Contract sprayers and larger farms treat steep, wet or tall crops where a tractor can't drive or would crush rows. They need an agricultural spraying drone that carries a useful load of liquid, flies programmed routes just above the crop, and goes from field to field on a small trailer.

Two people unload it and make it ready without tools. Between flights one person refills it and changes the battery by hand. It must sense the ground, and obstacles ahead and behind, and give the pilot a picture. Drop size is set from the handset in flight. The machine must know how much liquid is left. The tank comes out without tools for rinsing, yet stays in if the machine tips over full.

It works in sun, dust and its own spray, which may contain solvents and grit, and is hosed down daily. Chargers in the field are for 52.2 V packs.

Cost matters: this is a middle-priced working machine. The maker is an established drone manufacturer with its own machining, moulding, electronics and assembly, and contract suppliers for all the usual metal, plastic, rubber, composite, sheet and tube work.

| Target | Value |
|---|---|
| Yearly volume | 30,000 |
| Liquid carried | 40 litres, 40 kg |
| Mass with battery, tank empty | 52 kg |
| Power in hover, tank full | 12.5 kW at 52.2 V |
| Greatest thrust | at least 1.8 times take-off weight |
| Hover on one charge, tank full | at least 5 minutes |
| Spray flow | at least 13 litres a minute |
| Spray width | at least 9 m |
| Space with rotors turning | 3.5 x 3.5 m |
| Trailer floor when folded | 1.6 x 1.4 m |
| Air temperature | up to 40 °C |

## Design

## What 40 kg of liquid does to the rest

The target take-off mass is 52 + 40 = 92 kg. My parts add up to about 57.7 kg empty, an estimate until the first machine is weighed, so I size for 97.7 kg, or 958 N. Each corner carries 240 N in hover. I plan 485 N at full thrust, about twice the weight. With 735 mm from rotor to fold joint, that bends the joint with 485 x 0.735 = 356 N·m.

The second case is the full tank, 44 kg with its fittings, hanging upside down after a tip-over.

## Lift inside 3.5 metres

Large, slow propellers save power, so I start from 1,372 mm.

| Layout | Result |
|---|---|
| Six or eight side by side | Three in a row already take 3 x 1.372 = 4.1 m: too wide |
| Four single | Fits, but one failed motor leaves its corner without any lift |
| Four coaxial pairs | About 3.1 x 2.85 m: chosen |

The price is that each lower rotor works in the upper one's wash.

## A frame around the tank

Liquid and battery must balance about the rotors. The tank's middle lies roughly 65 mm ahead of centre and the 12.1 kg pack 215 mm behind: 40 x 65 and 12.1 x 215 are both about 2,600 kg·mm.

A single cast frame would need a die for a piece 670 mm long. I use two castings, each about 200 mm long, joined by two 25 x 60 mm box beams. The tank's waist passes between the beams with 12 mm a side, and its shoulders spread to 414 mm above them.

A float reads badly in a tilted tank, so the shoulders rest on three load cells. Two snap latches hold the tank down. Upside down each carries 44 x 9.81 / 2 = 216 N. They stand 1.5 mm clear of the tank's lugs, so they don't disturb the weighing.

## Arms that fold without play

Plug-off arms would part heavy leads and hoses on every trip, so the arms stay on and swing about a 10 mm pin. The front rotors stand 78 mm lower than the rear ones and the pins are canted 10 degrees, so the front arms fold under the rear.

Opposite the pin, a lever pulls the joint shut. Its roller stands 2 mm past centre, so load holds it closed, and an M8 screw sets the tightness. The faces bear about 32 mm above the line of pull: 356 / 0.032 = 11 kN, or 5 to 6 kN each on pin and latch. Whether lugs and 6 mm latch pins stand that must be worked out.

The arm is a 50 mm carbon tube with 2 mm walls. Where it leaves its socket the stress is 485 x 605 / 3,480 = 84 MPa. Key holes just inside can treble it, so that joint needs a fatigue test. Aluminium adds about 0.2 kg an arm.

## What turns, and with what

Lift motors drive directly; a gearbox would add wear and mass eight times over. Each shaft runs in two 25 mm bore bearings.

| Axis | Needs, N·m | Has, N·m |
|---|---|---|
| Lift rotor | about 9 in hover, 18 at full thrust (estimates) | 10 rated, 19 peak |
| Spray disc | 0.125 kg/s x 681 rad/s x 0.045² = 0.17 | 0.18 rated, 0.25 peak |
| Pump | 12.5 W of liquid at 30 percent, 9,000 rpm: 0.044 | 0.055 rated; coupling slips at 0.2 |
| Camera tilt | 45 g at 10 mm: 0.004 | 0.02 rated |

Full thrust and the discs leave only about 5 percent spare: measure both, and fit stronger motors if they fall short.

Blades pivot on 10 mm shoulder bolts held at both ends, in the bell and in a clamp. They are PBT-GF30, because nylon softens when wet. I estimate flutter above 2,350 rpm, against 1,850 at full thrust; this needs a test.

## From tank to drops

Pressure nozzles tie drop size to flow. Spinning discs set it by speed, from 6,500 rpm up. They hang about 1.55 m apart under the rear rotors, whose wash spreads the spray. A bracket would have to go round a rotor of 686 mm radius. Instead a fixed 20 mm stem runs down through the lower motor's hollow shaft, 0.75 mm clear all round, with hose and wires inside.

Each disc has its own centrifugal pump. A magnet drives the impeller through a closed wall, so no shaft seal meets grit or solvent. A strainer stands ahead of both pumps.

## Materials and processes

At 30,000 a year, dies and moulds pay for themselves.

| Family | Material | Process and what it asks |
|---|---|---|
| Frames, hinges, motor parts, controller cases | A380 | Die casting; draft, even walls, machined seats |
| Beams, battery guides | 6061, 6063 | Extruded, sawn, drilled; sleeves stop screws crushing the boxes |
| Landing hoops | 6061-T6 tube | Bent on one 85 mm radius |
| Motor shaft | 420 stainless | Turned |
| Tank | HDPE | Blow moulding; round corners, machined seal seat |
| Blades, impellers, discs | PBT-GF30 | Injection moulding |
| Tank latches, pod covers, saddles | PA6-GF30 | Injection moulding |
| Tee, pump casings, spray heads | PP-GF30 | Injection moulding |
| Nose | ASA, for sunlight | Injection moulding |
| Busbars | Copper, tinned | Stamped, tapped |
| Seals | Foam, EPDM | Die cut |

Motor windings, magnets, bearings, arm tubes, battery, radars, cameras, antennas, load cells, valves and flow meter are bought.

## Power and wiring

Hover draws 12,500 / 52.2 = 240 A. Two 20 x 4 mm busbars under the battery feed eight controllers at 30 A each. The controllers flank the arm tubes close to the motors, with their fins in the open air. Harnesses run inside the tubes, with a loop at each fold. The spray hoses share the rear arms.

Full thrust draws 8 x 77 = 616 A for seconds. A battery connector rated only at 300 A could overheat, and start a fire or drop the machine; a 300 A limit would hold thrust near (300 / 240)^(2/3) = 1.16 times the weight. So connector and pack are specified for 300 A steadily and 620 A for 10 s. At an estimated 0.1 milliohm a pole, those 10 s make 616² x 0.0001 x 10 = 380 J, which warms a 50 g blade 6 mm thick by about 20 K; one of 4 mm would warm by 30 K. Flight control must allow only 10 s of full thrust in any two minutes, which with hover between heats the contacts like a steady √((616² x 10 + 240² x 110) / 120) = 291 A.

## Building and servicing

Frames and beams are screwed together first, then hinges, hoops, battery tray and nose. Arms are built on the bench as far as tube and motor mount, pinned on, then given motors and controllers. Tank, blades, spray heads and battery follow.

In the field the pack slides up once its latch is thumbed back. The tank lifts out after three plugs, two push-in hoses and two latches.

## Check against the brief

| Target | Verdict |
|---|---|
| 40 litres, 40 kg | About 40.7 litres to the brim; confirm on first mouldings |
| 52 kg | Missed: about 57.7 kg. Even a 20 Ah pack, just enough for 5 minutes, saves only about 12.1 / 3 = 4.0 kg. Will the buyer accept the mass, or pay for lighter castings? |
| 12.5 kW in hover | To be tested. Ideal power is about 4 x 240 N x 8.2 m/s = 7.9 kW, so 63 percent overall is needed |
| Thrust 1.8 | 4 x 485 / 958 = 2.0 by estimate, but 616 A give only (616 / 240)^(2/3) = 1.9, less voltage sag, which has to be worked out; to be tested |
| 5 minutes | 52.2 V x 30 Ah / 12.5 kW = 7.5 minutes to empty, if the power holds; to be tested |
| 13 l/min | 2 x 7.5 = 15 planned at 1 bar, which 1.8 m of 8 mm hose may use up: settle its bore; to be tested |
| 9 m width | To be tested |
| 3.5 x 3.5 m | Met: about 3.1 x 2.85 m |
| 1.6 x 1.4 m folded | Met: about 1.4 x 1.2 m, lower blades splayed; moved rear feet may add 0.2 m at most |
| 40 °C, spray, hosing | To be tested; the nose modules have a heat sink outside; the EPDM and PU hoses and the cap gasket can swell in solvents: change them |
| Tank stays in, lifts out without tools | Latches designed for 430 N each, twice the load, without the jolt of a fall, which must be added; to be tested |
| Two people make it ready without tools | Missed: it needs no tools, but could tip onto them while the arms are being unfolded or folded; each lifts 23 kg without the pack |
| One person refills, changes battery | Cap, latch and 12.1 kg pack work by hand; to be tried |
| Sensing, picture, liquid left, drop size | Radars, pilot camera, load cells, disc speed; all to be tested |
| 30,000 a year, middle price | Processes suit the volume; not costed |

Weak spots, all still open:

- A disc reaches 14,000 rpm only without load, and needs more torque the faster it flings, so the finest drops mean less flow. If the buyer needs both, the disc motors must grow.
- The rear harness bends more tightly during a fold than I would like; its loop must be longer.
- The hoops have no damper, so their stress in a hard landing is needed.
- With both front arms folded and both rear arms out, little stability is left. Users must fold and unfold one side at a time, but a slip could tip it onto someone. The hoops' rear feet must stand further back; how far has to be worked out, clear of the folded front rotors.

The model that follows still has the old rear feet, rear harness loops, hoses and cap gasket, and can't be released until these are changed. The buyer's answer on mass is needed by then too.

design.py (build123d, millimetres) builds the pieces and their assembly, and ends with product, the parts list, where each made piece names the folder of its shop programs. Its other words: bodies: what moves as one, the first standing still; joins: how the copies of a body hold; joints: a tree, each at 0 in the pose drawn; stops: copies that meet at the end of a range; followers: pushed along until they touch; order: each copy with the way it comes from, and how far; show: about six seconds of the product at work; limbs: a latch, tab or flap that bends as part of its piece; carries: the load of its use; yearly: how many are made in a year; spec: the ratings, loads, sizes and flows of such a product; drives: what moves each axis; tools: tool points with their payload; balances: it walks, flies, swims or balances; harnesses: wires and cables with their ends, holds and runs, cut to length; tolerances: datums, sizes and fits that matter, by piece. Part 1 of 5:

FILE: design.py
"""Crop-spraying drone: four folding arms, eight rotors in coaxial pairs, a 40 litre tank and two spinning atomizers."""

import math
from functools import cache

from build123d import *


# Airframe. The nose points to -y. Pairs of sizes are (front, rear).
FRONT, REAR = 0, 1
ROTOR = ((856, -714, 514), (820, 714, 592))
SWEEP = (-33, 41)
DIHEDRAL = (1, -1.5)
ARM_LENGTH = 735
POD_ROLL, POD_LEAN = 7, 3
HINGE_CANT = 10
FOLD = (123, 134)
STOW_AT, STOW_SLOPE = 180, 9
ARMS = {"front left": (FRONT, 1), "front right": (FRONT, -1), "rear left": (REAR, 1), "rear right": (REAR, -1)}
PROPELLER_HEADING = ((-12, -20), (-66, -30), (-5, 78), (58, 0))

# Frame
FRAME_Z = ((458, 549), (570, 656))
FRAME_WALL, FRAME_DRAFT = (3, 3.5), 1
BAY = (-246, 302)
FRAME_ENDS, HORN_ENDS = (-323, 346), (-133, 136)
BEAM_X, BEAM_W, BEAM_H, BEAM_WALL = 140, 25, 60, 2
BEAM_START, BEAM_LENGTH, BEAM_SLOPE = (-228, 502), 470, 13
BEAM_SCREW_Y, BEAM_SCREW_PITCH = ((-213, -139), (143, 215)), ((40, 36), (22, 44))
BEAM_SEAT, BEAM_SEAT_DEPTH = ((-245, -110), (118, 256)), 78
MIDDLE_BEAM, MIDDLE_W, MIDDLE_H = (122, 582), 26, 44

# Fold joint: x runs out along the arm from the joint face, y toward the side that it folds to
BASE_LENGTH, BASE_FLANGE, BASE_FLANGE_T = 55, 76, 6
BASE_SCREWS = [(y, z) for y in (-28, 28) for z in (-29, 29)]
PIN_Y, PIN_D = 38, 10
KNUCKLE_R, KNUCKLE_H, FORK_GAP, FORK_H = 11, 21, 22.1, 35
ROOT_LENGTH, SLEEVE_D = 130, 57
LEVER_PIVOT, ROLLER_AT, DETENT_AT = (-14, -43), (22.5, -45), (58, -36)  # the roller stands 2 mm past centre, so the arm's load pulls the lever onto its stop
ROLLER_D, LATCH_H, LATCH_PIN_D, LEVER_SWING = 12, 9, 6, 50
ADJUSTER_Y, ADJUSTER_LENGTH, DETENT_FACE = -43, 16, LATCH_H + 0.25
TUBE_D, TUBE_WALL, TUBE_SEAT, GLUE_GAP = 50, 2, 70, 0.1

# Pod: z along the rotor axis from the middle of the pod
POD_R, POD_WAIST, POD_H, POD_MOUTH, POD_WALL = 80, 32, 66, 57.5, 2
SOCKET_END = -190
MOUNT_H, MOUNT_PILOT = 34, 50
MOTOR_SCREW_R, MOTOR_SCREW_ANGLES = 61, (60, 120, 240, 300)
COVER_SEAT = 59.5
ESC_X, ESC_SEAT = -126, 31
ESC_L, ESC_W, ESC_H, ESC_WALL, ESC_FIN_H, ESC_FINS = 108, 62, 19, 2.5, 11, 13
ESC_SCREWS = [(x, y) for x in (-48, 48) for y in (-25, 25)]
ESC_BOARD, ESC_BOARD_Z, ESC_BOARD_SCREWS = (100, 54), 16, [(-42, 13), (14, -9.75), (14, 9.75)]
SUPPLY_PINS, PHASE_PINS, POWER_PIN_D = [(28, -9.75), (28, 9.75)], [(46, -10), (46, 0), (46, 10)], 3.5
SUPPLY_SOCKET_H, PHASE_SOCKET_X, BULLET_D = 7, (42.5, 55), 5.5
PHASE_SOCKET_PLAY = 0.4  # takes up the scatter of the board's thickness; a bead of neutral-cure silicone seals it
ESC_WINDOW_X, GASKET, GASKET_FREE = -97, 0.8, 1

# Lift motor
STATOR_D, STATOR_H, STATOR_Z, STATOR_BORE, STATOR_TEETH = 100, 33, 68, 44, 24
YOKE_D, YOKE_BORE, YOKE_Z = 112, 107, (67, 108)
SHAFT_D, SHAFT_BORE, SHAFT_NECK, SHAFT_RELIEF = 25, 21.5, 28, 24.8
BEARING_D, BEARING_W, BEARING_Z = 37, 7, (35, 95)
BEARING_SEAT, SHAFT_SEAT = BEARING_D + 0.02, SHAFT_D + 0.01  # C3 bearings: pressed on by their inner rings; the outer rings slide in, and are bonded under a 50 N preload
STATOR_SEAT, YOKE_SEAT, NECK_SEAT = STATOR_BORE + 0.02, YOKE_BORE + 0.08, SHAFT_NECK + 0.06  # each is knurled too
BELL_TOP, FAN_D, FAN_Z = 121, 132, 117
FAN_SCREW_R, CLAMP_SCREW_R = 41, 23

# Propeller. Blade rows: distance from the pivot, leading edge, trailing edge, thickness, pitch, rise
PIVOT_R, PIVOT_D, EYE_D, EYE_H, BLADE_WASHER = 38, 10, 34, 12, 1
BLADE_ROWS = [(8, 13, -13, 11, 0, 0), (30, 14, -15, 10.6, 1, 0), (55, 17, -20, 8.6, 5, 0), (95, 26, -36, 6.3, 14, 1), (150, 35, -55, 6.3, 18, 2), (215, 37, -60, 6.3, 17, 4),
              (320, 33, -52, 6.3, 15, 9), (450, 26, -41, 6.2, 13, 17), (570, 20, -31, 4.6, 12, 26), (630, 16, -26, 3, 11, 31), (648, 10, -23, 2.2, 11, 33)]
BLADE_Z = BELL_TOP + BLADE_WASHER + EYE_H / 2
FRICTION_WASHER, FRICTION_GAP = 2, 1.5
CLAMP_Z, CLAMP_T = BELL_TOP + BLADE_WASHER + EYE_H + FRICTION_GAP, 5.5

# Landing gear
LEG_D, LEG_WALL, LEG_BEND_R = 25, 2, 85
SOCKET_H, SOCKET_OFFSET, SOCKET_SCREW = 46, 11, 27
HOOP = [(185, -278, 454), (185, -278, 392), (245, -398, -104), (222, -112, 100), (224, 200, 98), (259, 544, -166), (175, 262, 500), (175, 262, 566)]
CROSSBAR_D, CROSSBAR_WALL, CROSSBAR_Z = 18, 1.5, (268, 232)

# Tank. Rows: height, half width, front, rear, chamfer of the front corners, of the rear corners, rise at the front, at the rear
TANK_WALL, TANK_SEAM, TANK_DRAFT, TANK_CORNER = 3, -50, 0.03, 24
TANK_ROWS = [(268, 86, -96, 44, 22, 22, 4, 5), (273, 97, -110, 56, 24, 25, 4, 6), (300, 114, -142, 78, 28, 25, 4, 4), (410, 135, -236, 84, 30, 25, 0, 0),
             (452, 135, -236.5, 84.2, 30, 25, 1, 6), (464, 128, -236.6, 84.3, 26, 22, 2, 8),  # a crease stiffens each side, and the waist above it clears the beams by 12 mm
             (583.3, 128, -238, 85, 26, 22, 6, 27.7), (587.3, 129.5, -238.3, 86.5, 26.7, 22.5, 6, 28.1), (590.3, 132.5, -238.7, 89.5, 28.2, 23.5, 6, 28.5),
             (592, 137, -239, 93, 31, 24.4, 6, 28.7), (596, 183, -240, 111, 63, 30, 7, 29), (604, 192, -242, 117, 69.5, 30, 7, 28),
             (632, 207, -241, 122, 78, 32, 2, 24), (706, 207, -236, 122, 80, 32, -8, 6), (749, 189, -184, 113, 68, 28, -8, -5), (756, 178, -166, 103, 62, 26, -8, -6)]
TROUGH_X, TROUGH_Z, TROUGH_FALL = 36, 742, 3
FILLER, FILLER_LEAN, FILLER_D = (126, TANK_SEAM, 748), 9, 96
OUTLET_D, OUTLET_Z, SEAT_STOCK = 52, 250, 0.3
KEELS, KEEL_X, KEEL_Z, KEEL_FLANK = [(158, 78), (172, 11.5)], 149, 587, 35  # outer side, reach forward: they locate the tank inside and behind each side saddle
TANK_LUG_X, TANK_LUG_Z, TANK_LUG_LENGTH = 207, (597, 610), 40  # a ledge under each side of the tank, for its latches

# Nose
NOSE_Y, NOSE_X, NOSE_Z, NOSE_WALL = (-326, -445), 159, (416, 549), 2.5
COVER_DEPTH, CHEEK_DEPTH, CHEEK_X, CHIN_TOP = 24, 42, 74, 446
RADAR_AT, RADAR_D, RADAR_H = (0, -380, 597), 112, 146
EYE_AT, LAMP_AT, CHIN_AT = (66, -438, 573), (114, 526), (108, 433)
CAMERA_Y, AERIAL_AT = -385, (110, -366)

SUB, KEEP, PRIVATE = Mode.SUBTRACT, Mode.INTERSECT, Mode.PRIVATE
X, Y, Z = Vector(1, 0, 0), Vector(0, 1, 0), Vector(0, 0, 1)
BOTH = (1, -1)
FLIP = Rot(180, 0, 0)


# ---------------------------------------------------------------- sketches and features
def level(z):
    """Sketch plane (x, y); depths run up."""
    return Plane.XY.offset(z)


def across(x):
    """Sketch plane (y, z); depths run to +x."""
    return Plane.YZ.offset(x)


def facing(y):
    """Sketch plane (x, z); depths run to -y."""
    return Plane.XZ.offset(-y)


def polar(r, angle):
    return r * math.cos(math.radians(angle)), r * math.sin(math.radians(angle))


def slope(angle):
    return math.tan(math.radians(angle))


def outline(points, r=0):
    """A polygon with round corners; a third number on a point is that corner's own radius."""
    if sum(a[0] * b[1] - b[0] * a[1] for a, b in zip(points, [*points[1:], points[0]])) < 0:
        points = points[::-1]
    with BuildSketch() as sketch:
        Polygon(*[p[:2] for p in points], align=None)
        for p in points:
            if radius := p[2] if len(p) > 2 else r:
                fillet(sketch.vertices().sort_by_distance((*p[:2], 0))[0], radius)
    return sketch.sketch


def mirrored(half):
    """A whole outline from its +x half."""
    return [*half, *[(-p[0], *p[1:]) for p in half[::-1]]]


def rect(x0, x1, y0, y1, r=0):
    return outline([(x0, y0), (x1, y0), (x1, y1), (x0, y1)], r)


def plate(w, h, r=0, at=(0, 0)):
    return rect(at[0] - w / 2, at[0] + w / 2, at[1] - h / 2, at[1] + h / 2, r)


def slot(a, b, w):
    a, b = Vector(a), Vector(b)
    with BuildSketch() as sketch:
        with Locations((a + b) / 2):
            SlotCenterToCenter((b - a).length, w, rotation=math.degrees(math.atan2((b - a).Y, (b - a).X)))
    return sketch.sketch


def hexagon(flats):
    return outline([polar(flats / math.sqrt(3), 60 * k) for k in range(6)])


def feature(solid, mode):
    if mode != PRIVATE:
        add(solid, mode=mode)
    return solid


def pad(sketch, depth, draft=0, on=Plane.XY, mode=Mode.ADD, both=False):
    """An extrusion that narrows by its draft away from the sketch plane."""
    face = sketch.face()
    solid = Solid.extrude_taper(face, Z * abs(depth), draft) if draft else Solid.extrude(face, Z * abs(depth))
    if both:
        solid = solid.fuse(solid.mirror(Plane.XY))
    elif depth < 0:
        solid = solid.mirror(Plane.XY)
    return feature(on * solid, mode)


def turned(profile, on=Plane.XY, mode=Mode.ADD):
    """A revolve of (radius, height) points about the plane's z."""
    return feature(on * Solid.revolve((Plane.XZ * outline(profile)).face(), 360, Axis.Z), mode)


def peg(at, way, d, depth, draft=0, mode=Mode.ADD):
    """A round boss, or the pin of a cored hole, that narrows by its draft along way."""
    plane = Plane(Vector(at), z_dir=way)
    return feature(Solid.make_cone(d / 2, d / 2 - depth * slope(draft), depth, plane) if draft else Solid.make_cylinder(d / 2, depth, plane), mode)


def ring(d, bore, z0, z1, mode=Mode.ADD):
    return turned([(bore / 2, z0), (d / 2, z0), (d / 2, z1), (bore / 2, z1)], mode=mode)


def skin(sections, mode=Mode.ADD):
    """A ruled loft through placed sketches."""
    return feature(Solid.make_loft([s.face().outer_wire() for s in sections], ruled=True), mode)


def creases(body, hollow=False):
    """The edges at which two faces meet at an angle; hollow: only the inside corners."""
    normals = {}
    for face in body.faces():
        for edge in face.edges():
            normals.setdefault(edge, []).append(face.normal_at(edge @ 0.5))
    return [edge for edge, pair in normals.items() if pair[0].get_angle(pair[-1]) > 10 and (not hollow or body.is_inside(edge @ 0.5 + (pair[0] - pair[-1]) * 0.1))]


PITCH = {2: 0.4, 2.5: 0.45, 3: 0.5, 4: 0.7, 5: 0.8, 6: 1, 8: 1.25}


def hole(at, way, d, depth, **more):
    return dict(at=list(Vector(at)), along=list(Vector(way)), d=d, depth=depth, **more)


def tapped(at, way, size, thread, depth=None):
    return hole(at, way, round(size - PITCH[size] + 0.01, 1), depth or thread + 3 * PITCH[size], tap=size, tap_depth=thread)


def reamed(at, way, d, depth):
    return hole(at, way, round(d - 0.3, 1), depth, ream=d)


def drill(holes):
    """Drilled holes with their points; threads stand at the major diameter."""
    cutters = []
    for h in holes:
        r, depth = h.get("ream", h["d"]) / 2, h["depth"]
        mouth = [(h["tap"] / 2, -1), (h["tap"] / 2, h["tap_depth"]), (r, h["tap_depth"])] if "tap" in h else [(r, -1)]
        cutters.append(turned([(0, -1), *mouth, (r, depth), (0, depth + 0.6 * r)], Plane(Vector(h["at"]), z_dir=Vector(h["along"])), PRIVATE))
    add(cutters, mode=SUB)  # one cut for all of them, meant to save time


def spot(place, *point):
    """A point of a placed piece, in the frame that it is placed in."""
    return (place * Pos(*point)).position


def aim(place, way):
    return spot(place, *way) - place.position


def driven(at, way):
    """The place of a screw whose head bears at a point, and that is driven along way."""
    return Plane(Vector(at), z_dir=-Vector(way)).location


# ---------------------------------------------------------------- skeleton
def hand(end, side):
    """1 where the arm folds anticlockwise, seen from above."""
    return side if end == FRONT else -side


def arm_place(end, side):
    x, y, z = ROTOR[end]
    return Pos(side * x, y, z) * Rot(0, 0, SWEEP[end] if side > 0 else 180 - SWEEP[end]) * Rot(0, -DIHEDRAL[end], 0)


def hinge_place(end, side):
    return arm_place(end, side) * Pos(-ARM_LENGTH, 0, 0) * Rot(-side * HINGE_CANT + (0 if hand(end, side) > 0 else 180), 0, 0)


def pod_place(end, side):
    return arm_place(end, side) * Rot(hand(end, side) * POD_ROLL, 0, 0) * Rot(0, -POD_LEAN, 0)


def beam_z(y):
    return BEAM_START[1] + (y - BEAM_START[0]) * slope(BEAM_SLOPE)


HINGES = [hinge_place(*arm) for arm in ARMS.values()]
PODS = [pod_place(*arm) for arm in ARMS.values()]
MOTORS = [pod * turn for pod in PODS for turn in (Pos(), FLIP)]
TUBE = Rot(0, POD_LEAN, 0)
ESC_SEATS = [TUBE * turn * Plane((ESC_X, ESC_SEAT, 0), x_dir=X, z_dir=Y).location for turn in (Pos(), FLIP)]
ESCS = [pod * seat * Pos(0, 0, GASKET) for pod in PODS for seat in ESC_SEATS]
ROTOR_ANGLES = [way * (heading - (SWEEP[end] if side > 0 else 180 - SWEEP[end])) for (end, side), pair in zip(ARMS.values(), PROPELLER_HEADING) for way, heading in zip(BOTH, pair)]
ROTORS = [motor * Rot(0, 0, angle) for motor, angle in zip(MOTORS, ROTOR_ANGLES)]
SENSES = [-way * hand(*arm) for arm in ARMS.values() for way in BOTH]


# ---------------------------------------------------------------- lift motor and propeller
MOTOR_SCREWS = [polar(MOTOR_SCREW_R, a) for a in MOTOR_SCREW_ANGLES]
FOOT_TOP, HUB_TOP, PILOT_END = MOUNT_H + 6, BEARING_Z[1] + BEARING_W, MOUNT_H - 3
PHASE_LEAD = (*polar(41, 150), STATOR_Z - 4.5)
STATOR_BASE_HOLES = [hole((x, y, FOOT_TOP), -Z, 5.5, 8) for x, y in MOTOR_SCREWS]
BELL_HOLES = [*[tapped((s * PIVOT_R, 0, BELL_TOP), -Z, 8, 16) for s in BOTH], *[tapped((0, s * CLAMP_SCREW_R, BELL_TOP), -Z, 5, 15) for s in BOTH],
              *[tapped((0, s * FAN_SCREW_R, FAN_Z), -Z, 3, 11) for s in BOTH]]


def make_stator_base(cast=False):
    """Bearing tube on four ribbed feet"""
    seat, bore, pilot, shoulder = STATOR_SEAT / 2, BEARING_SEAT / 2, MOUNT_PILOT / 2 - 0.025, BEARING_Z[0] + BEARING_W
    low = MOUNT_H - 0.5
    with BuildPart() as base:
        for at in MOTOR_SCREWS[:2]:
            pad(slot(at, (-at[0], -at[1]), 5.5), 30, 2, level(low))
        turned([(0, low), (54, low), (54, FOOT_TOP + 1), (24, 61), (0, 61)], mode=KEEP)
        for at in MOTOR_SCREWS[:2]:
            pad(slot(at, (-at[0], -at[1]), 14), FOOT_TOP - low, 3, level(low))
        turned([(0, PILOT_END - 0.5), (25.4, PILOT_END - 0.5), (25.6, low), (28, low), (27.7, 38), (24.6, 38, 1.5), (23.9, STATOR_Z + 0.5),
                (23.1, STATOR_Z + 0.5), (22.4, HUB_TOP + 0.5), (0, HUB_TOP + 0.5)])
        turned([(0, 30), (18.2, 30), (17.8, shoulder - 0.5), (17.2, shoulder - 0.5), (16.4, STATOR_Z), (17.2, BEARING_Z[1] + 0.5),
                (17.9, BEARING_Z[1] + 0.5), (18.2, 103), (0, 103)], mode=SUB)
        if not cast:
            turned([(0, 28), (70, 28), (70, MOUNT_H), (pilot, MOUNT_H), (pilot, PILOT_END + 0.5), (pilot - 0.5, PILOT_END), (bore + 0.5, PILOT_END),
                    (bore, PILOT_END + 0.5), (bore, shoulder), (0, shoulder)], mode=SUB)
            turned([(0, 105), (30, 105), (30, STATOR_Z), (seat, STATOR_Z), (seat, HUB_TOP - 0.5), (seat - 0.5, HUB_TOP), (bore + 0.5, HUB_TOP),
                    (bore, HUB_TOP - 0.5), (bore, BEARING_Z[1]), (0, BEARING_Z[1])], mode=SUB)
            drill(STATOR_BASE_HOLES)
    return base.part


def make_wound_stator():
    """Laminations with a coil on each tooth"""
    with BuildPart() as stator:
        with BuildSketch(level(STATOR_Z)):
            with PolarLocations(STATOR_D / 2, STATOR_TEETH):
                Rectangle(4, 10.5)
            Circle(STATOR_D / 2, mode=KEEP)
            Circle(35)
            Circle(STATOR_BORE / 2, mode=SUB)
            with PolarLocations(28, 12):
                Circle(3.5, mode=SUB)
        extrude(amount=STATOR_H)
        with BuildSketch(level(PHASE_LEAD[2])):
            with PolarLocations(41.3, STATOR_TEETH):
                Rectangle(13.8, 8)
        extrude(amount=STATOR_H + 9)
    return stator.part


def make_magnet_ring():
    with BuildPart() as rotor:
        with BuildSketch(level(STATOR_Z)):
            with PolarLocations(STATOR_D / 2 + 2.5, 28):  # magnets
                Rectangle(4, 9.5)
        extrude(amount=STATOR_H)
        ring(YOKE_D, YOKE_BORE, *YOKE_Z)
    return rotor.part


def make_motor_bell(cast=False):
    """A spoked wheel; the deep bar across it takes the pull of the two blades."""
    low, spigot, bore = YOKE_Z[1], YOKE_SEAT / 2, SHAFT_NECK / 2
    with BuildPart() as bell:
        turned([(50.6, low - 5), (53.9, low - 5), (54.1, low - 0.5), (YOKE_D / 2, low - 0.5), (YOKE_D / 2 - 0.2, low + 5), (50.6, low + 5), (50.3, low - 0.5)])
        with PolarLocations(0, 8):  # spokes
            pad(rect(16, 52, -3.5, 3.5), 5, 3, level(low - 0.5))
        pad(slot((-PIVOT_R, 0), (PIVOT_R, 0), 19), BELL_TOP - low + 0.5, 2, level(low - 0.5))
        turned([(0, low - 4.5), (18.8, low - 4.5), (19, low - 0.5), (18.5, BELL_TOP), (0, BELL_TOP)])
        for s in BOTH:
            pad(slot((s * 23.6, 0), (s * 25.6, 0), 8.4), low - 0.5 - BELL_TOP, 2, level(BELL_TOP), SUB)
            peg((s * PIVOT_R, 0, BELL_TOP), -Z, 6.2, 14, 2.5, SUB)
            peg((0, s * CLAMP_SCREW_R, low - 0.5), Z, 11.5, BELL_TOP - low + 0.5, 2)
            peg((0, s * CLAMP_SCREW_R, BELL_TOP), -Z, 3.8, 11, 2, SUB)
            peg((0, s * FAN_SCREW_R, low - 0.5), Z, 8, FAN_Z - low + 0.5, 2)
        turned([(0, low - 5), (bore - 0.5, low - 5), (bore - 0.8, low - 0.5), (bore - 0.3, BELL_TOP), (0, BELL_TOP)], mode=SUB)
        if not cast:
            turned([(spigot - 0.5, low - 6), (58, low - 6), (58, low), (spigot, low), (spigot, low - 4.5), (spigot - 0.5, low - 5)], mode=SUB)
            turned([(0, low - 6), (21, low - 6), (21, low - 4), (bore + 0.5, low - 4), (bore, low - 3.5), (bore, BELL_TOP), (0, BELL_TOP)], mode=SUB)
            drill(BELL_HOLES)
    return bell.part


CIRCLIP_D, CIRCLIP_T, CIRCLIP_SLOT = 23.9, 1.2, 1.3  # DIN 471 25 x 1.2
SHAFT_HEAD, SHAFT_TOP = 32, BELL_TOP + 2
SHAFT_PROFILE = [(SHAFT_D / 2 - 0.5, PILOT_END), (SHAFT_SEAT / 2, PILOT_END + 0.5), (SHAFT_SEAT / 2, BEARING_Z[0] + BEARING_W + 1), (SHAFT_RELIEF / 2, BEARING_Z[0] + BEARING_W + 2),
                 (SHAFT_RELIEF / 2, BEARING_Z[1] - 2), (SHAFT_SEAT / 2, BEARING_Z[1] - 1), (SHAFT_SEAT / 2, HUB_TOP), (NECK_SEAT / 2 - 0.3, HUB_TOP), (NECK_SEAT / 2, HUB_TOP + 0.8),
                 (NECK_SEAT / 2, BELL_TOP), (SHAFT_HEAD / 2, BELL_TOP), (SHAFT_HEAD / 2, SHAFT_TOP)]


def make_motor_shaft():
    """Hollow, so that the atomizer's stem can pass through it"""
    with BuildPart() as shaft:
        turned([(SHAFT_BORE / 2, PILOT_END), *SHAFT_PROFILE, (SHAFT_BORE / 2, SHAFT_TOP)])
        ring(SHAFT_NECK, CIRCLIP_D, BEARING_Z[0] - CIRCLIP_SLOT, BEARING_Z[0], SUB)
    return shaft.part


def make_cooling_cover():
    """Its vanes draw air up through the windings."""
    r = FAN_D / 2
    with BuildPart() as cover:
        turned([(0, FAN_Z), (r, FAN_Z), (r - 0.1, FAN_Z + 2, 1.2), (0, FAN_Z + 2)])
        with PolarLocations(0, 18):
            pad(slot((51, 0), (r - 3, 0), 1.4), -3.8, 1, level(FAN_Z))
        with BuildSketch(level(FAN_Z)):
            Circle(19.5)
            SlotCenterToCenter(2 * PIVOT_R, 20)
            SlotCenterToCenter(2 * CLAMP_SCREW_R, 12.5, rotation=90)
            with GridLocations(0, 2 * FAN_SCREW_R, 1, 2):
                Circle(1.7)
        extrude(amount=2, mode=SUB)
    return cover.part


CLAMP_BORE = 23
CLAMP_HOLES = [reamed((s * PIVOT_R, 0, CLAMP_Z + CLAMP_T), -Z, PIVOT_D, CLAMP_T + 3) for s in BOTH]


def make_blade_clamp(cast=False):
    """Ties the heads of the two blade bolts together, and shuts the shaft's head in against the bell."""
    top = CLAMP_Z + CLAMP_T
    with BuildPart() as clamp:
        pad(outline(mirrored([(9, -30, 9), (PIVOT_R + 13, -11, 12), (PIVOT_R + 13, 11, 12), (9, 30, 9)])), CLAMP_T, 8, level(CLAMP_Z))
        fillet(clamp.edges().group_by(Axis.Z)[-1], 1.5)
        peg((0, 0, CLAMP_Z), -Z, 39.5, CLAMP_Z - BELL_TOP, 2)
        pad(slot((0, -CLAMP_SCREW_R), (0, CLAMP_SCREW_R), 12), BELL_TOP - CLAMP_Z, 2, level(CLAMP_Z))
        turned([(0, BELL_TOP), (SHAFT_HEAD / 2 + 0.3, BELL_TOP), (SHAFT_HEAD / 2 - 0.3, CLAMP_Z), (CLAMP_BORE / 2, CLAMP_Z), (CLAMP_BORE / 2 + 0.3, top), (0, top)], mode=SUB)
        for s in BOTH:
            peg((0, s * CLAMP_SCREW_R, top), -Z, 6.1, CLAMP_T, 3, SUB)
            peg((0, s * CLAMP_SCREW_R, BELL_TOP), Z, 6.6, CLAMP_Z - BELL_TOP, 2, SUB)
            peg((s * PIVOT_R, 0, top), -Z, PIVOT_D - 0.8, CLAMP_T, 2, SUB)
        with PolarLocations(0, 4, 45):
            pad(slot((14.4, 0), (17, 0), 4), SHAFT_TOP + 0.1 - CLAMP_Z, 2, level(CLAMP_Z))
        if not cast:
            drill(CLAMP_HOLES)
    return clamp.part


def make_hub_cap():
    r, barb = CLAMP_BORE / 2, -CLAMP_T - 0.1
    with BuildPart() as cap:
        turned([(0, 0.5), (r - 2, 0, 0.5), (r - 1.7, barb - 2.4), (r - 0.3, barb - 2.4), (r + 0.6, barb - 0.4), (r + 0.6, barb), (r, barb), (r + 0.3, 0), (15, 0), (14.9, 1.5, 0.8), (6, 2.6), (0, 2.6)])
    return cap.part


# Along the chord, thickness of the wing and of the shank, camber. The thick nose and thin tail make the blade stiff in torsion and put its mass at 35% of the chord,
# so that flutter lies above 2350 rpm
AIRFOIL = [(0, 0, 0, 0), (0.05, 0.7, 0.68, 0.2), (0.15, 0.98, 0.98, 0.55), (0.3, 0.98, 1, 0.9), (0.5, 0.52, 1, 1), (0.75, 0.08, 0.85, 0.68), (1, 0, 0, 0)]
BLADE_EDGE, SHANK = 1, (30, 95)
SHANK_SLOTS, SHANK_WEB = [((6.5, 6.2, 0), (86, 13.2, 3.8)), ((8.5, -0.6, 0), (86, 5.6, 3)), ((6.5, -7.7, 0), (66, -4.4, 0.2))], 2  # the ends of their middle lines


def blade_lines(row, sense):
    """Upper and lower line of a blade section, from the leading edge back."""
    x, lead, trail, thick, pitch, rise = row
    camber, share = (lead - trail) * pitch / 450, min(max((SHANK[1] - x) / (SHANK[1] - SHANK[0]), 0), 1)
    return [[Vector(x, sense * (y := lead + (trail - lead) * u), rise + y * slope(pitch) + camber * c + s * (BLADE_EDGE + (thick - BLADE_EDGE) * (t + share * (full - t))) / 2)
             for u, t, full, c in AIRFOIL] for s in BOTH]


def wing(sense, mode=Mode.ADD):
    sections = []
    for row in BLADE_ROWS:
        upper, lower = blade_lines(row, sense)
        curves = [Edge.make_spline(line, parameters=[u for u, *_ in AIRFOIL]) for line in (upper, lower)]
        sections.append(Wire([curves[0], Edge.make_line(upper[-1], lower[-1]), curves[1], Edge.make_line(lower[0], upper[0])]))
    return feature(Solid.make_loft(sections), mode)


def make_blade(sense):
    with BuildPart() as blade:
        wing(sense)
        turned([(0, -EYE_H / 2), (EYE_D / 2 - 0.3, -EYE_H / 2, 1), (EYE_D / 2, 0), (EYE_D / 2 - 0.3, EYE_H / 2, 1), (0, EYE_H / 2)], Plane.XY.rotated((0, 0, 90)))
        for s in BOTH:
            peg((0, 0, s * EYE_H / 2), -s * Z, PIVOT_D + 0.35, EYE_H / 2, 0.6, SUB)
            for angle in range(90, 271, 45):  # cored
                peg((*polar(11.3, angle), s * EYE_H / 2), -s * Z, 6.2, 4.8, 2, SUB)
            for y in (11.4, -11.8):
                peg((6.8, sense * y, s * EYE_H / 2), -s * Z, 2.4, 4.8, 2, SUB)
            for ends in SHANK_SLOTS:  # four ribs of the full height run from the eye into the wing
                a, b = (Vector(x, sense * y, z + s * SHANK_WEB / 2) for x, y, z in ends)
                floor = Plane(a, x_dir=b - a, z_dir=(b - a).cross(Z.cross(b - a))).location
                skin([Pos(0, 0, s * z) * floor * slot((0, 0), ((b - a).length, 0), w) for z, w in ((0, 2.2), (EYE_H / 2, 2.5))], SUB)
        pad(outline([(-20, -7), (0.5 - EYE_D / 2, -7), (0.4 - EYE_D / 2, 0), (0.5 - EYE_D / 2, 7), (-20, 7)]), 8, on=facing(0), mode=SUB, both=True)
    return blade.part


@cache
def make_blade_ccw():
    return make_blade(1)


def make_blade_cw():
    with BuildPart() as blade:
        add(mirror(make_blade_ccw(), Plane.XZ, mode=PRIVATE))
    return blade.part


# ---------------------------------------------------------------- pod
STEM_D, STEM_WALL, STEM_Z, STEM_PLAY = 20, 2.5, (-14, -208), 0.05
STEM_FLANGE, STEM_FLANGE_T, STEM_SCREWS = 41, 2.5, [polar(15, a) for a in (0, 110, 250)]  # unevenly spaced, so that the stalk can point one way only
STEM_SEAT = STEM_Z[0] - STEM_FLANGE_T
KEY_X, KEY_SEAT = SOCKET_END + 36, 31.5
MOUNT_WEB = (-28, -24)
COVER_SCREW_AT, COVER_STRIP = [(30.5, 0), (-39.5, 26), (-39.5, -26)], (-43.5, -33, 31)
COVER_SCREWS = [tuple(spot(TUBE, x, s * COVER_SEAT, z)) for s in BOTH for x, z in COVER_SCREW_AT]
MOUNT_HOLES = [*[tapped(spot(seat, x, y, 0), aim(seat, -Z), 3, 9) for seat in ESC_SEATS for x, y in ESC_SCREWS],
               *[tapped(at, (0, -math.copysign(1, at[1]), 0), 3, 8) for at in COVER_SCREWS],
               *[tapped(spot(TUBE, KEY_X, 0, s * KEY_SEAT), aim(TUBE, -s * Z), 5, 9) for s in BOTH], *[tapped((x, y, STEM_SEAT), -Z, 4, 14) for x, y in STEM_SCREWS]]


def mount_core(mode):
    """The way for the tube and its cables."""
    seat = SOCKET_END + TUBE_SEAT
    return turned([(0, SOCKET_END - 30), (25.1, SOCKET_END - 30), (23.8, seat), (22.5, seat), (19, -10), (0, -10)], TUBE * across(0).location, mode)


def make_motor_mount(cast=False):
    """Socket for the tube, a tray for a controller on each side of it, and a hub with four posts between the motors."""
    high = MOUNT_H + 0.5
    with BuildPart() as mount:
        for seat in ESC_SEATS:
            pad(plate(ESC_L + 1, 2 * KEY_SEAT, 7), ESC_SEAT, 1, seat * Pos(0, 0, -ESC_SEAT))
        for seat in ESC_SEATS:
            for size in ((91.4, 56), (102, 45.4)):
                pad(plate(*size, 2), 2 - ESC_SEAT, 1.2, seat, SUB)
        turned([(0, SOCKET_END), (SLEEVE_D / 2, SOCKET_END), (SLEEVE_D / 2, -119), (26, -115), (23, -12), (0, -12)], TUBE * across(0).location)
        pad(plate(13, 2 * KEY_SEAT - 3, 1, (KEY_X, 0)), 7, 2, TUBE * facing(0).location, both=True)
        with BuildPart(mode=PRIVATE) as hub:  # cast square to the tube, machined square to the rotors
            turned([(0, -37), (28.7, -37), (29.2, 0), (28.7, 37), (0, 37)])
            for x, y in MOTOR_SCREWS:
                pad(slot((x / 3, y / 3), (x, y), 4.2), 30, 1.5, both=True)
                pad(slot((x - 1.8, y), (x + 1.8, y), 9.2), 37, 0.6, both=True)
            for s in BOTH:
                pad(plate(6.4, 6, 0, (COVER_SCREW_AT[0][0], s * (COVER_SEAT - 3))), 4.6, 0.5, both=True)
                pad(rect(*COVER_STRIP[:2], s * (COVER_SEAT - 5), s * (COVER_SEAT + 0.2)), COVER_STRIP[2], 0.55, both=True)
        add(TUBE * hub.part & pad(plate(200, 200), high, mode=PRIVATE, both=True))
        with BuildPart(mode=SUB):
            turned([(0, 37), (23.2, 37), (22.5, MOUNT_WEB[1], 1.5), (14.3, MOUNT_WEB[1], 1), (14, STEM_SEAT + 1.5), (0, STEM_SEAT + 1.5)], TUBE)
            for x, y, _ in [spot(TUBE.inverse(), *at, (STEM_SEAT + MOUNT_WEB[1]) / 2) for at in STEM_SCREWS]:
                pad(slot((x, y), (2 * x, 2 * y), 8), STEM_SEAT + 1.5 - MOUNT_WEB[1], 2, TUBE * level(MOUNT_WEB[1]).location, SUB)
        turned([(0, -37), (23.2, -37), (23, MOUNT_WEB[0], 1), (8.2, MOUNT_WEB[0]), (7.9, STEM_Z[0] + 1), (0, STEM_Z[0] + 1)], TUBE, SUB)
        for x, y, z in COVER_SCREWS[::3]:
            peg((x, y, z), (0, -y, 0), 2.3, 6.5, 2, SUB)
        add(mount_core(PRIVATE) - peg((0, 0, -40), Z, 34, 80, mode=PRIVATE), mode=SUB)
        for seat in ESC_SEATS:
            pad(plate(34, 32, 8, (ESC_WINDOW_X - ESC_X, 0)), -22, 2, seat, SUB)
        if not cast:
            bore = TUBE_D / 2 + GLUE_GAP
            turned([(0, 0), (bore + 0.5, 0), (bore, 0.5), (bore, TUBE_SEAT), (0, TUBE_SEAT)], TUBE * across(SOCKET_END).location, SUB)
            for turn in (Pos(), FLIP):
                turned([(0, MOUNT_H - 4), (MOUNT_PILOT / 2, MOUNT_H - 4), (MOUNT_PILOT / 2, MOUNT_H - 0.5), (MOUNT_PILOT / 2 + 0.5, MOUNT_H), (69, MOUNT_H), (69, 36), (0, 36)], turn, SUB)
            peg((0, 0, STEM_SEAT), Z, STEM_FLANGE + 1, 4, mode=SUB)
            drill([reamed((0, 0, STEM_Z[0]), -Z, STEM_D + STEM_PLAY, 16), *[tapped((x, y, s * MOUNT_H), -s * Z, 5, 12) for x, y in MOTOR_SCREWS for s in BOTH], *MOUNT_HOLES])
    return mount.part


COLLAR_END, COLLAR_Y, COLLAR_Z = -76, 55, 35.5
BLISTER_Z, BLISTER_H = 18, 8


def pod_body(inset, mode=Mode.ADD):
    """The pod's skin, with a collar toward the controllers and a blister on it over the phase plugs."""
    r, h = POD_R - inset, POD_H - inset
    half = [(POD_MOUTH + 6 - 0.6 * inset, h, 6 - inset), (r, POD_WAIST - 0.25 * inset, 22 - inset)]
    barrel = turned([(0, h), *half, *[(a, -b, c) for a, b, c in half[::-1]], (0, -h)], Rot(0, 0, -90), PRIVATE)
    collar = pad(rect(COLLAR_END - 6 + inset, -30, inset - COLLAR_Z - 1, COLLAR_Z + 1 - inset, 8 - inset), inset - COLLAR_Y - 5, 1, TUBE * facing(-5).location, PRIVATE)
    blister = pad(rect(COLLAR_END - 2.5 + inset, -38, inset - BLISTER_Z, BLISTER_Z - inset, 8 - inset), inset - BLISTER_H - 5, 6, TUBE * facing(COLLAR_Y - 5).location, PRIVATE)
    if inset:
        collar, blister = [body.fillet(inset / 2, body.edges().group_by(Axis.Y)[-1]) for body in (collar, blister)]
    return feature(barrel.fuse(collar, blister), mode)


def pod_openings(mode):
    """Mouths for the two motors, and one for the arm whose edges lean 3 degrees."""
    return [*[peg((0, 0, s * (POD_H - 3)), s * Z, 2 * POD_MOUTH, 8, mode=mode) for s in BOTH],
            pad(outline([(-3, -34.4), (51.5, -31.5, 3), (51.5, 31.5, 3), (-3, 34.4)]), -16, on=TUBE * across(COLLAR_END + 4).location, mode=mode)]


@cache
def make_pod_cover_left():
    with BuildPart() as cover:
        pod_body(0)
        split(bisect_by=Plane.XZ, keep=Keep.BOTTOM)
        fillet(creases(cover.part, hollow=True), POD_WALL / 2)
        with BuildPart(mode=SUB):
            pod_body(POD_WALL)
            for at in COVER_SCREWS[:3]:
                peg(at, Y, 10.5, 25, -1, SUB)
        pod_openings(SUB)
        for x, y, z in COVER_SCREWS[:3]:
            peg((x, y + POD_WALL, z), Y, 7, 25, -1, SUB)
            peg((x, y, z), Y, 3.4, POD_WALL, mode=SUB)
    return cover.part


def make_pod_cover_right():
    with BuildPart() as cover:
        add(mirror(make_pod_cover_left(), Plane.XZ, mode=PRIVATE))
    return cover.part


def esc_room(inset=0):
    x, y = ESC_L / 2 - ESC_WALL - inset, ESC_W / 2 - ESC_WALL - inset
    a, b = ESC_SCREWS[-1][0] - 4.5 - inset, ESC_SCREWS[-1][1] - 4.5 - inset
    return outline(mirrored([(a, -y), (a, -b), (x, -b), (x, b), (a, b), (a, y)]), 2.5)


ESC_FLOOR, ESC_LUG, BOARD_T = ESC_H - ESC_WALL, 4, 1.6
ESC_CASE_HOLES = [tapped((x, y, ESC_BOARD_Z), Z, 3, 6) for x, y in ESC_BOARD_SCREWS]


def lamp_window(mode):
    """The board's lamp shines through it."""
    return pad(rect(-8, 8, 1.5, 13.5, 2), 4.5, 2, across(-ESC_L / 2), mode)


def phase_notch(play=0):
    """The phase socket passes through it, and stands on the gasket"""
    return outline(mirrored([(16.5 + play, -play), (15.5 + play, ESC_BOARD_Z - BOARD_T + play, 1)]))


def make_controller_case(cast=False):
    with BuildPart() as case:
        pad(plate(ESC_L, ESC_W, 6.5), ESC_H, 1.5)
        fillet(case.edges().group_by(Axis.Z)[-1], 2)
        with GridLocations(7, 0, ESC_FINS, 1):
            pad(slot((0, -26.5), (0, 26.5), 3), ESC_FIN_H, 3, level(ESC_H))
        pad(esc_room(), ESC_FLOOR, 2, mode=SUB)
        for x, y in SUPPLY_PINS + PHASE_PINS:  # room for the soldered ends
            peg((x, y, ESC_FLOOR), Z, 7, 0.8, 10, SUB)
        for x, y in ESC_BOARD_SCREWS:
            peg((x, y, ESC_FLOOR), -Z, 7, ESC_FLOOR - ESC_BOARD_Z, 3)
            peg((x, y, ESC_H), Z, 7, 7, 3)
        for x, y in ESC_SCREWS:
            peg((x, y, ESC_LUG), Z, 6.2, ESC_H, -1.5, SUB)
            peg((x, y, 0), -Z, 6, GASKET, 5)  # stops, so that the gasket is squeezed by a fifth
            peg((x, y, -GASKET), Z, 3.4, ESC_LUG + GASKET, -3, SUB)
        lamp_window(SUB)
        pad(phase_notch(PHASE_SOCKET_PLAY), -4.5, on=across(ESC_L / 2), mode=SUB)
        if not cast:
            drill(ESC_CASE_HOLES)
    return case.part


def make_controller_gasket():
    """Self-adhesive on the side of the case"""
    with BuildPart() as gasket:
        pad(plate(ESC_L, ESC_W, 6.5), GASKET_FREE)
        pad(esc_room(1), GASKET_FREE, mode=SUB)
        with Locations(*ESC_SCREWS):
            Hole(3.1)
    return gasket.part


def make_thermal_pad():
    """Ceramic-filled silicone, squeezed by a sixth between the board and the finned floor"""
    with BuildPart() as thermal:
        pad(controller_plan(), 1.2 * (ESC_FLOOR - ESC_BOARD_Z))
        with Locations(*ESC_BOARD_SCREWS):
            Hole(3.7)
    return thermal.part


def make_phase_socket():
    """Is soldered to the board's edge; the motor's leads plug in from outside the case"""
    x0, x1 = PHASE_SOCKET_X
    with BuildPart() as body:
        pad(phase_notch(), x1 - x0, on=across(x0))
        for x, y in PHASE_PINS:
            peg((x, y, ESC_BOARD_Z), -Z, POWER_PIN_D - 0.1, 2 * BOARD_T)
            peg((x1, y, ESC_BOARD_Z / 2), -X, BULLET_D, 10, mode=SUB)
    return body.part


def make_supply_socket():
    """Stands on the board, facing the window in the motor mount"""
    with BuildPart() as body:
        turned([(0, 0), (POWER_PIN_D / 2 - 0.05, 0), (POWER_PIN_D / 2 - 0.05, BOARD_T), (3.4, BOARD_T), (3.4, BOARD_T + SUPPLY_SOCKET_H), (0, BOARD_T + SUPPLY_SOCKET_H)])
        peg((0, 0, BOARD_T + 0.8), Z, BULLET_D, SUPPLY_SOCKET_H, mode=SUB)
    return body.part


LENS_DEPTH = 17
LENS_SEAT = Pos(-ESC_L / 2, 0, 0) * Rot(0, 1.5 - 90, 0)


def make_arm_lens():
    with BuildPart() as lens:
        pad(rect(0.5, 29, -26, 26, 5), LENS_DEPTH, 3)
        fillet(lens.edges().group_by(Axis.Z)[-1], 3.5)
        for x0, x1 in ((2.5, 14.5), (16.5, 27)):
            with BuildPart(mode=SUB) as room:
                pad(rect(x0, x1, -24, 24, 3), LENS_DEPTH - 2.2, 3)
                fillet(room.edges().group_by(Axis.Z)[-1], 1.2)
    return lens.part


BUNG_X, BUNG_T, BUNG_BORE = -260, 12, (15, 18.5)
HUB_BUNG_X, HUB_BUNG_D, HUB_BUNG_BORE = -74, 43, 11


def make_bung(end):
    """Holds the harness in the middle of the tube."""
    return make_sleeve(TUBE_D - 2 * TUBE_WALL + 1, BUNG_BORE[end], BUNG_T)


def make_front_hub_bung():
    """With the tube's bung it shuts the controllers' room off from the open motors"""
    with BuildPart() as bung:
        peg((0, 0, 0), Z, HUB_BUNG_D, BUNG_T)
    return bung.part


def make_rear_hub_bung():
    return make_sleeve(HUB_BUNG_D, HUB_BUNG_BORE, BUNG_T)


def make_front_bung():
    return make_bung(FRONT)


def make_rear_bung():
    return make_bung(REAR)


TUBE_START = ROOT_LENGTH - TUBE_SEAT
ROOT_KEY_X = ROOT_LENGTH - 22

def make_arm_tube(end, side):
    """Roll-wrapped carbon, with the key holes that set the pod's roll."""
    with BuildPart() as tube:
        length = ARM_LENGTH + SOCKET_END + TUBE_SEAT - TUBE_START
        peg((TUBE_START, 0, 0), X, TUBE_D, length)
        peg((TUBE_START, 0, 0), X, TUBE_D - 2 * TUBE_WALL, length, mode=SUB)
        with Locations(Pos(ROOT_KEY_X, 0, 0), Pos(ARM_LENGTH + KEY_X, 0, 0) * Rot(hand(end, side) * POD_ROLL + side * HINGE_CANT, 0, 0)):
            Cylinder(2.6, 2 * TUBE_D, mode=SUB)
    return tube.part


# ---------------------------------------------------------------- fold joint
SENSOR_AT, SENSOR = (42, -49.4, 0), (6, 14)  # on the arm root, facing the lever's handle: it answers only when the arm is out and the lever is home
HINGE_BASE_HOLES = [reamed((0, PIN_Y, KNUCKLE_H), -Z, PIN_D + 2, 2 * KNUCKLE_H + 3), reamed((*LEVER_PIVOT, LATCH_H), -Z, LATCH_PIN_D + 0.05, 2 * LATCH_H + 3)]
ARM_ROOT_HOLES = [reamed((0, PIN_Y, FORK_H), -Z, PIN_D, 2 * FORK_H + 3), tapped((0, ADJUSTER_Y, 0), X, 8, 17), tapped((*DETENT_AT, LATCH_H), -Z, 6, 20),
                  *[tapped((ROOT_KEY_X, 0, s * KEY_SEAT), -s * Z, 5, 9) for s in BOTH], hole(SENSOR_AT, Y, SENSOR[0] + 0.1, SENSOR[1]), hole(SENSOR_AT, Y, 4, 31)]
LEVER_H = LATCH_H + 4.5
LEVER_HOLES = [*[reamed((*at, LEVER_H), -Z, LATCH_PIN_D - 0.02, 2 * LEVER_H + 3) for at in (LEVER_PIVOT, ROLLER_AT)], hole((*DETENT_AT, LEVER_H), -Z, 3, 6),
               hole((*DETENT_AT, -LEVER_H), Z, 6.5, 6)]
BASE_WAIST = -14


def make_hinge_base(cast=False):
    back, seat = -BASE_LENGTH, BASE_FLANGE_T - BASE_LENGTH
    with BuildPart() as base:
        pad(plate(BASE_FLANGE, BASE_FLANGE, 9), 10, on=across(back))
        pad(rect(back - 5, seat + 1.5, -BASE_FLANGE / 2 + 0.05, BASE_FLANGE / 2 - 0.05), 40, 1.5, mode=KEEP, both=True)
        with BuildPart():  # the root bears on these two ledges, far from the pin's pull
            pad(rect(seat, 2, -20, 20), FORK_H, 1.5, both=True)
            pad(rect(0, 5, -25, 25), 40, mode=SUB, both=True)
            for s in BOTH:
                pad(rect(seat - 8, -6.5, -14.5, 14.5, 6), -s * 14, 2, level(s * FORK_H), SUB)
        peg((seat, 0, 0), X, SLEEVE_D + 1, -seat)
        for s in BOTH:
            peg((0, PIN_Y, 0), s * Z, 2 * KNUCKLE_R, KNUCKLE_H, 1.5)
        pad(outline([(-0.5, 15), (-0.5, PIN_Y), (-30, PIN_Y), (seat, PIN_Y - 2), (seat, 15)]), KNUCKLE_H - 0.5, 1, both=True)
        pad(outline([(-6, -22), (-6, -51, 7), (-21, -51, 7), (-23.5, -42.7), (-29, -42.7), (-38, -22)]), LATCH_H, 2, both=True)  # its step stops the open lever's heel
        turned([(0, back - 1), (24.5, back - 1), (23.3, BASE_WAIST), (23.8, 1), (0, 1)], across(0), SUB)
        for y, z in BASE_SCREWS:
            peg((seat, y, z), X, 12, 3, -3, SUB)
            peg((back, y, z), X, 7.2, BASE_FLANGE_T, 3, SUB)
        for s in BOTH:
            peg((0, PIN_Y, s * KNUCKLE_H), -s * Z, 11, KNUCKLE_H, 2, SUB)
            pad(outline([(seat + 1.6, 26), (-3, 26), (-9.5, PIN_Y - 5.5), (seat + 1.6, PIN_Y - 6.5)], 1.8), -s * (KNUCKLE_H - 2), 2, level(s * KNUCKLE_H), SUB)
            pad(outline([(-30, -29.5), (-9.5, -29.5), (-9.5, -37.5), (-26.5, -37.5)], 1.5), -s * (LATCH_H - 2), 3, level(s * LATCH_H), SUB)
            peg((*LEVER_PIVOT, s * LATCH_H), -s * Z, 5.2, LATCH_H, 2, SUB)
        if not cast:
            drill(HINGE_BASE_HOLES)
    return base.part


FORK_FLOOR = KNUCKLE_R + 1


def fork_room(mode):
    """Between the lugs. Its slanted face is the stop of the folded arm."""
    lean = slope(180 - FOLD[REAR])
    plan = pad(outline([(-40, 16), (FORK_FLOOR, 16), (FORK_FLOOR, PIN_Y + FORK_FLOOR * lean), (32, PIN_Y + 32 * lean), (-40, PIN_Y + 32 * lean)]), 30, mode=PRIVATE, both=True)
    return feature(plan & pad(rect(0, 90, -FORK_GAP - 0.2, FORK_GAP + 0.2), 75, 1, across(-40), PRIVATE), mode)


def root_cores(mode):
    return [peg((-1, ADJUSTER_Y, 0), X, 6.4, 13, 2, mode), pad(outline([(-22, -28.5), (22, -28.5), (22, 28.5), (-12, 28.5), (-12, 8), (-22, 8)], 4.5), 21, 2, across(-1), mode),
            turned([(0, 15), (21, 15), (22.5, TUBE_START), (23.8, TUBE_START), (25.1, ROOT_LENGTH + 30), (0, ROOT_LENGTH + 30)], across(0), mode)]


def make_arm_root(cast=False):
    with BuildPart() as root:
        pad(outline([(-3, -29.5), (26, -29.5, 5), (30, 29, 5), (23, 59, 2), (16, 59, 3), (-3, PIN_Y + 9)]), FORK_H, 1.5, both=True)
        pad(outline([(-5, -25), (-5, -51), (14, -51, 2), (14, -33.5, 3), (20, -28), (20, -25)]), LATCH_H - 0.5, 2, both=True)
        pad(rect(-30, 0, -60, PIN_Y), 40, mode=SUB, both=True)
        turned([(0, -FORK_H), (11, -FORK_H), (12, 0), (11, FORK_H), (0, FORK_H)], Pos(0, PIN_Y, 0))
        turned([(0, 20), (SLEEVE_D / 2 - 0.5, 20), (SLEEVE_D / 2, ROOT_LENGTH - 10), (SLEEVE_D / 2 + 1, ROOT_LENGTH - 8), (SLEEVE_D / 2 + 1, ROOT_LENGTH), (0, ROOT_LENGTH)], across(0))
        pad(slot(DETENT_AT, (DETENT_AT[0], -25), 13), LATCH_H, 2, both=True)
        pad(rect(SENSOR_AT[0] - 4.5, SENSOR_AT[0] + 4.5, SENSOR_AT[1] + 2, -25, 2), 4.5, 2, both=True)
        for s in BOTH:
            peg((ROOT_KEY_X, 0, s * 25), s * Z, 13, KEY_SEAT - 25, 3)
            pad(outline([(15, 25), (25.5, 25), (20.8, 50), (15, 50)], 2), -s * (FORK_H - 2), 1.5, level(s * FORK_H), SUB)
            pad(slot((6.5, 27), (17, 27), 6), -s * 9, 3, level(s * FORK_H), SUB)
            peg((0, PIN_Y, s * FORK_H), -s * Z, PIN_D - 0.8, 14, 2, SUB)
            pad(rect(8.5, 18, 26, 49, 2), -s * 9, 3, level(s * FORK_H), SUB)
            pad(slot((5.5, -33), (10, -32), 5.5), -s * 7.5, 3, level(s * LATCH_H), SUB)
            pad(slot((DETENT_AT[0] - 2, -30), (DETENT_AT[0] + 2, -30), 3), -s * 7.5, 3, level(s * LATCH_H), SUB)
            peg((*DETENT_AT, s * LATCH_H), -s * Z, 4.4, LATCH_H, 2, SUB)
        pad(rect(4, 20.5, -26, -15.5, 2), -23, 1.5, level(FORK_H), SUB)
        fork_room(SUB)
        root_cores(SUB)
        if not cast:
            bore = TUBE_D / 2 + GLUE_GAP
            turned([(0, TUBE_START), (bore, TUBE_START), (bore, ROOT_LENGTH - 0.5), (bore + 0.5, ROOT_LENGTH), (0, ROOT_LENGTH)], across(0), SUB)
            pad(rect(10, 70, -FORK_GAP, FORK_GAP, 5), FORK_FLOOR + 18, on=across(-20), mode=SUB)
            drill(ARM_ROOT_HOLES)
    return root.part


LEVER_BACK = [(-22.2, -55.5), (34, -55.5), (66, -48), (92, -48)]
LEVER_PLAN = [*LEVER_BACK, (92, -44, 1), (72, -27.3), (52, -27.3), (44, -36, 4), (-23.4, -36, 7)]


def lever_draft(mode):
    return pad(rect(-25, 91, -LEVER_H - 0.4, LEVER_H + 0.4), 35, 1.5, facing(-26), mode)


def make_latch_lever(cast=False):
    """A channel whose roller snaps over the adjuster's rim and stands behind its tip."""
    with BuildPart() as lever:
        pad(outline(LEVER_PLAN), 20, both=True)
        lever_draft(KEEP)
        with BuildPart(mode=SUB):
            pad(outline([(-30, -52.5), *[(x, y + 3) for x, y in LEVER_BACK[1:]], (92, -20), (-30, -20)]), 20, both=True)
            pad(rect(-40, 100, -LATCH_H - 0.6, LATCH_H + 0.6), 35, 1, facing(-26), KEEP)
        if not cast:
            drill(LEVER_HOLES)
    return lever.part


# ---------------------------------------------------------------- frame
BEAM_OUT = BEAM_X + BEAM_W
FACE_W, CABLE_WAY = (104, 90), (46, 12)
FRAME_BRACES = ([[(164, -248), (190, -249), (207, -242)], [(207, -241), (186, -225), (167, -211)]],
                [[(181, 215), (203, 212.5)], [(186, 234), (168, 248), (196, 270)], [(196, 289), (166, 289)], [(152, 304), (178, 322)]])
BEAM_SCREWS = [[(y, beam_z(y) + s * pitch / 2) for y, pitch in zip(*pairs) for s in BOTH] for pairs in zip(BEAM_SCREW_Y, BEAM_SCREW_PITCH)]
MIDDLE_SCREWS = [(MIDDLE_BEAM[0], MIDDLE_BEAM[1] + s * (MIDDLE_H / 2 - 5)) for s in BOTH]
LEG_SOCKETS = [Pos(side * HOOP[-end][0], HOOP[-end][1], FRAME_Z[end][0]) * Rot(0, 0, 90 + side * ((SWEEP[FRONT], 180)[end] - 90)) for end, side in ARMS.values()]
SOCKET_SCREWS = [(-SOCKET_OFFSET, s * SOCKET_SCREW) for s in BOTH]
HOOD_SCREWS = [(s * 118, y) for s in BOTH for y in (-272, -308)]
NOSE_SCREWS = [(s * 88, z) for s in BOTH for z in (468, 522)]
NOSE_WINDOW = (108, 146, 476, 522)
RTK_AT, RTK_STUD = (187, 160), 12
BATTERY_LATCH_SCREWS, LATCH_HEEL = [(s * 11, BAY[1] + 22) for s in BOTH], BAY[1] + 36
CELL_PITCH, CELL_W, CELL_REACH, CELL_H, CELL_POST = 18, 16, 62, 36, 10
SADDLE, SHOULDER_SLOPE = (80, 16, 4), 2.25
CELLS = [*[Pos(s * (BEAM_OUT + CELL_W / 2), -48, 554.9) * Rot(-SHOULDER_SLOPE, 0, -90) for s in BOTH], Pos(-CELL_REACH, MIDDLE_BEAM[0] - (MIDDLE_W + CELL_W) / 2, MIDDLE_BEAM[1])]


def frame_face(end, side=1):
    """Upright on the face that carries a hinge base, x outward."""
    return arm_place(end, side) * Pos(-ARM_LENGTH - BASE_LENGTH, 0, 0)


def frame_plan(end, room=False):
    at = lambda out, along: tuple(spot(frame_face(end), out, along, 0))[:2]
    w, inner, horn = FRAME_WALL[end], BEAM_OUT - 2, HORN_ENDS[end]
    if end == FRONT:
        if room:
            return outline(mirrored([(162, FRAME_ENDS[0] + w), at(-7.6, 43), (187 - w, -226), (187 - w, horn - w), (inner + 5, horn - w), (inner + 5, BAY[0] - w)]), 3)
        return outline(mirrored([(171, FRAME_ENDS[0]), at(1.7, 47), (187, -222), (187, horn), (inner, horn), (inner, BAY[0])]), 4)
    if room:
        return outline(mirrored([(152, BAY[1] + w), (inner + 5, 288), (inner + 5, horn + w + 1.5), at(-7.5, -43.5), at(-6.4, 50.5), (200 - w, 238.5), (200 - w, 303), (159, FRAME_ENDS[1] - w)]), 3)
    return outline(mirrored([(150, BAY[1]), (inner, 287), (inner, horn), at(-4, -50), at(2.4, -41), at(2, 45.2), (200, 237), (200, 305), (160, FRAME_ENDS[1])]), 4)


def nose_windows(mode):
    """The sill under them ties the two hinge faces together."""
    return [pad(rect(s * NOSE_WINDOW[0], s * NOSE_WINDOW[1], *NOSE_WINDOW[2:], 12), -7, 2, facing(FRAME_ENDS[0] - 1), mode) for s in BOTH]
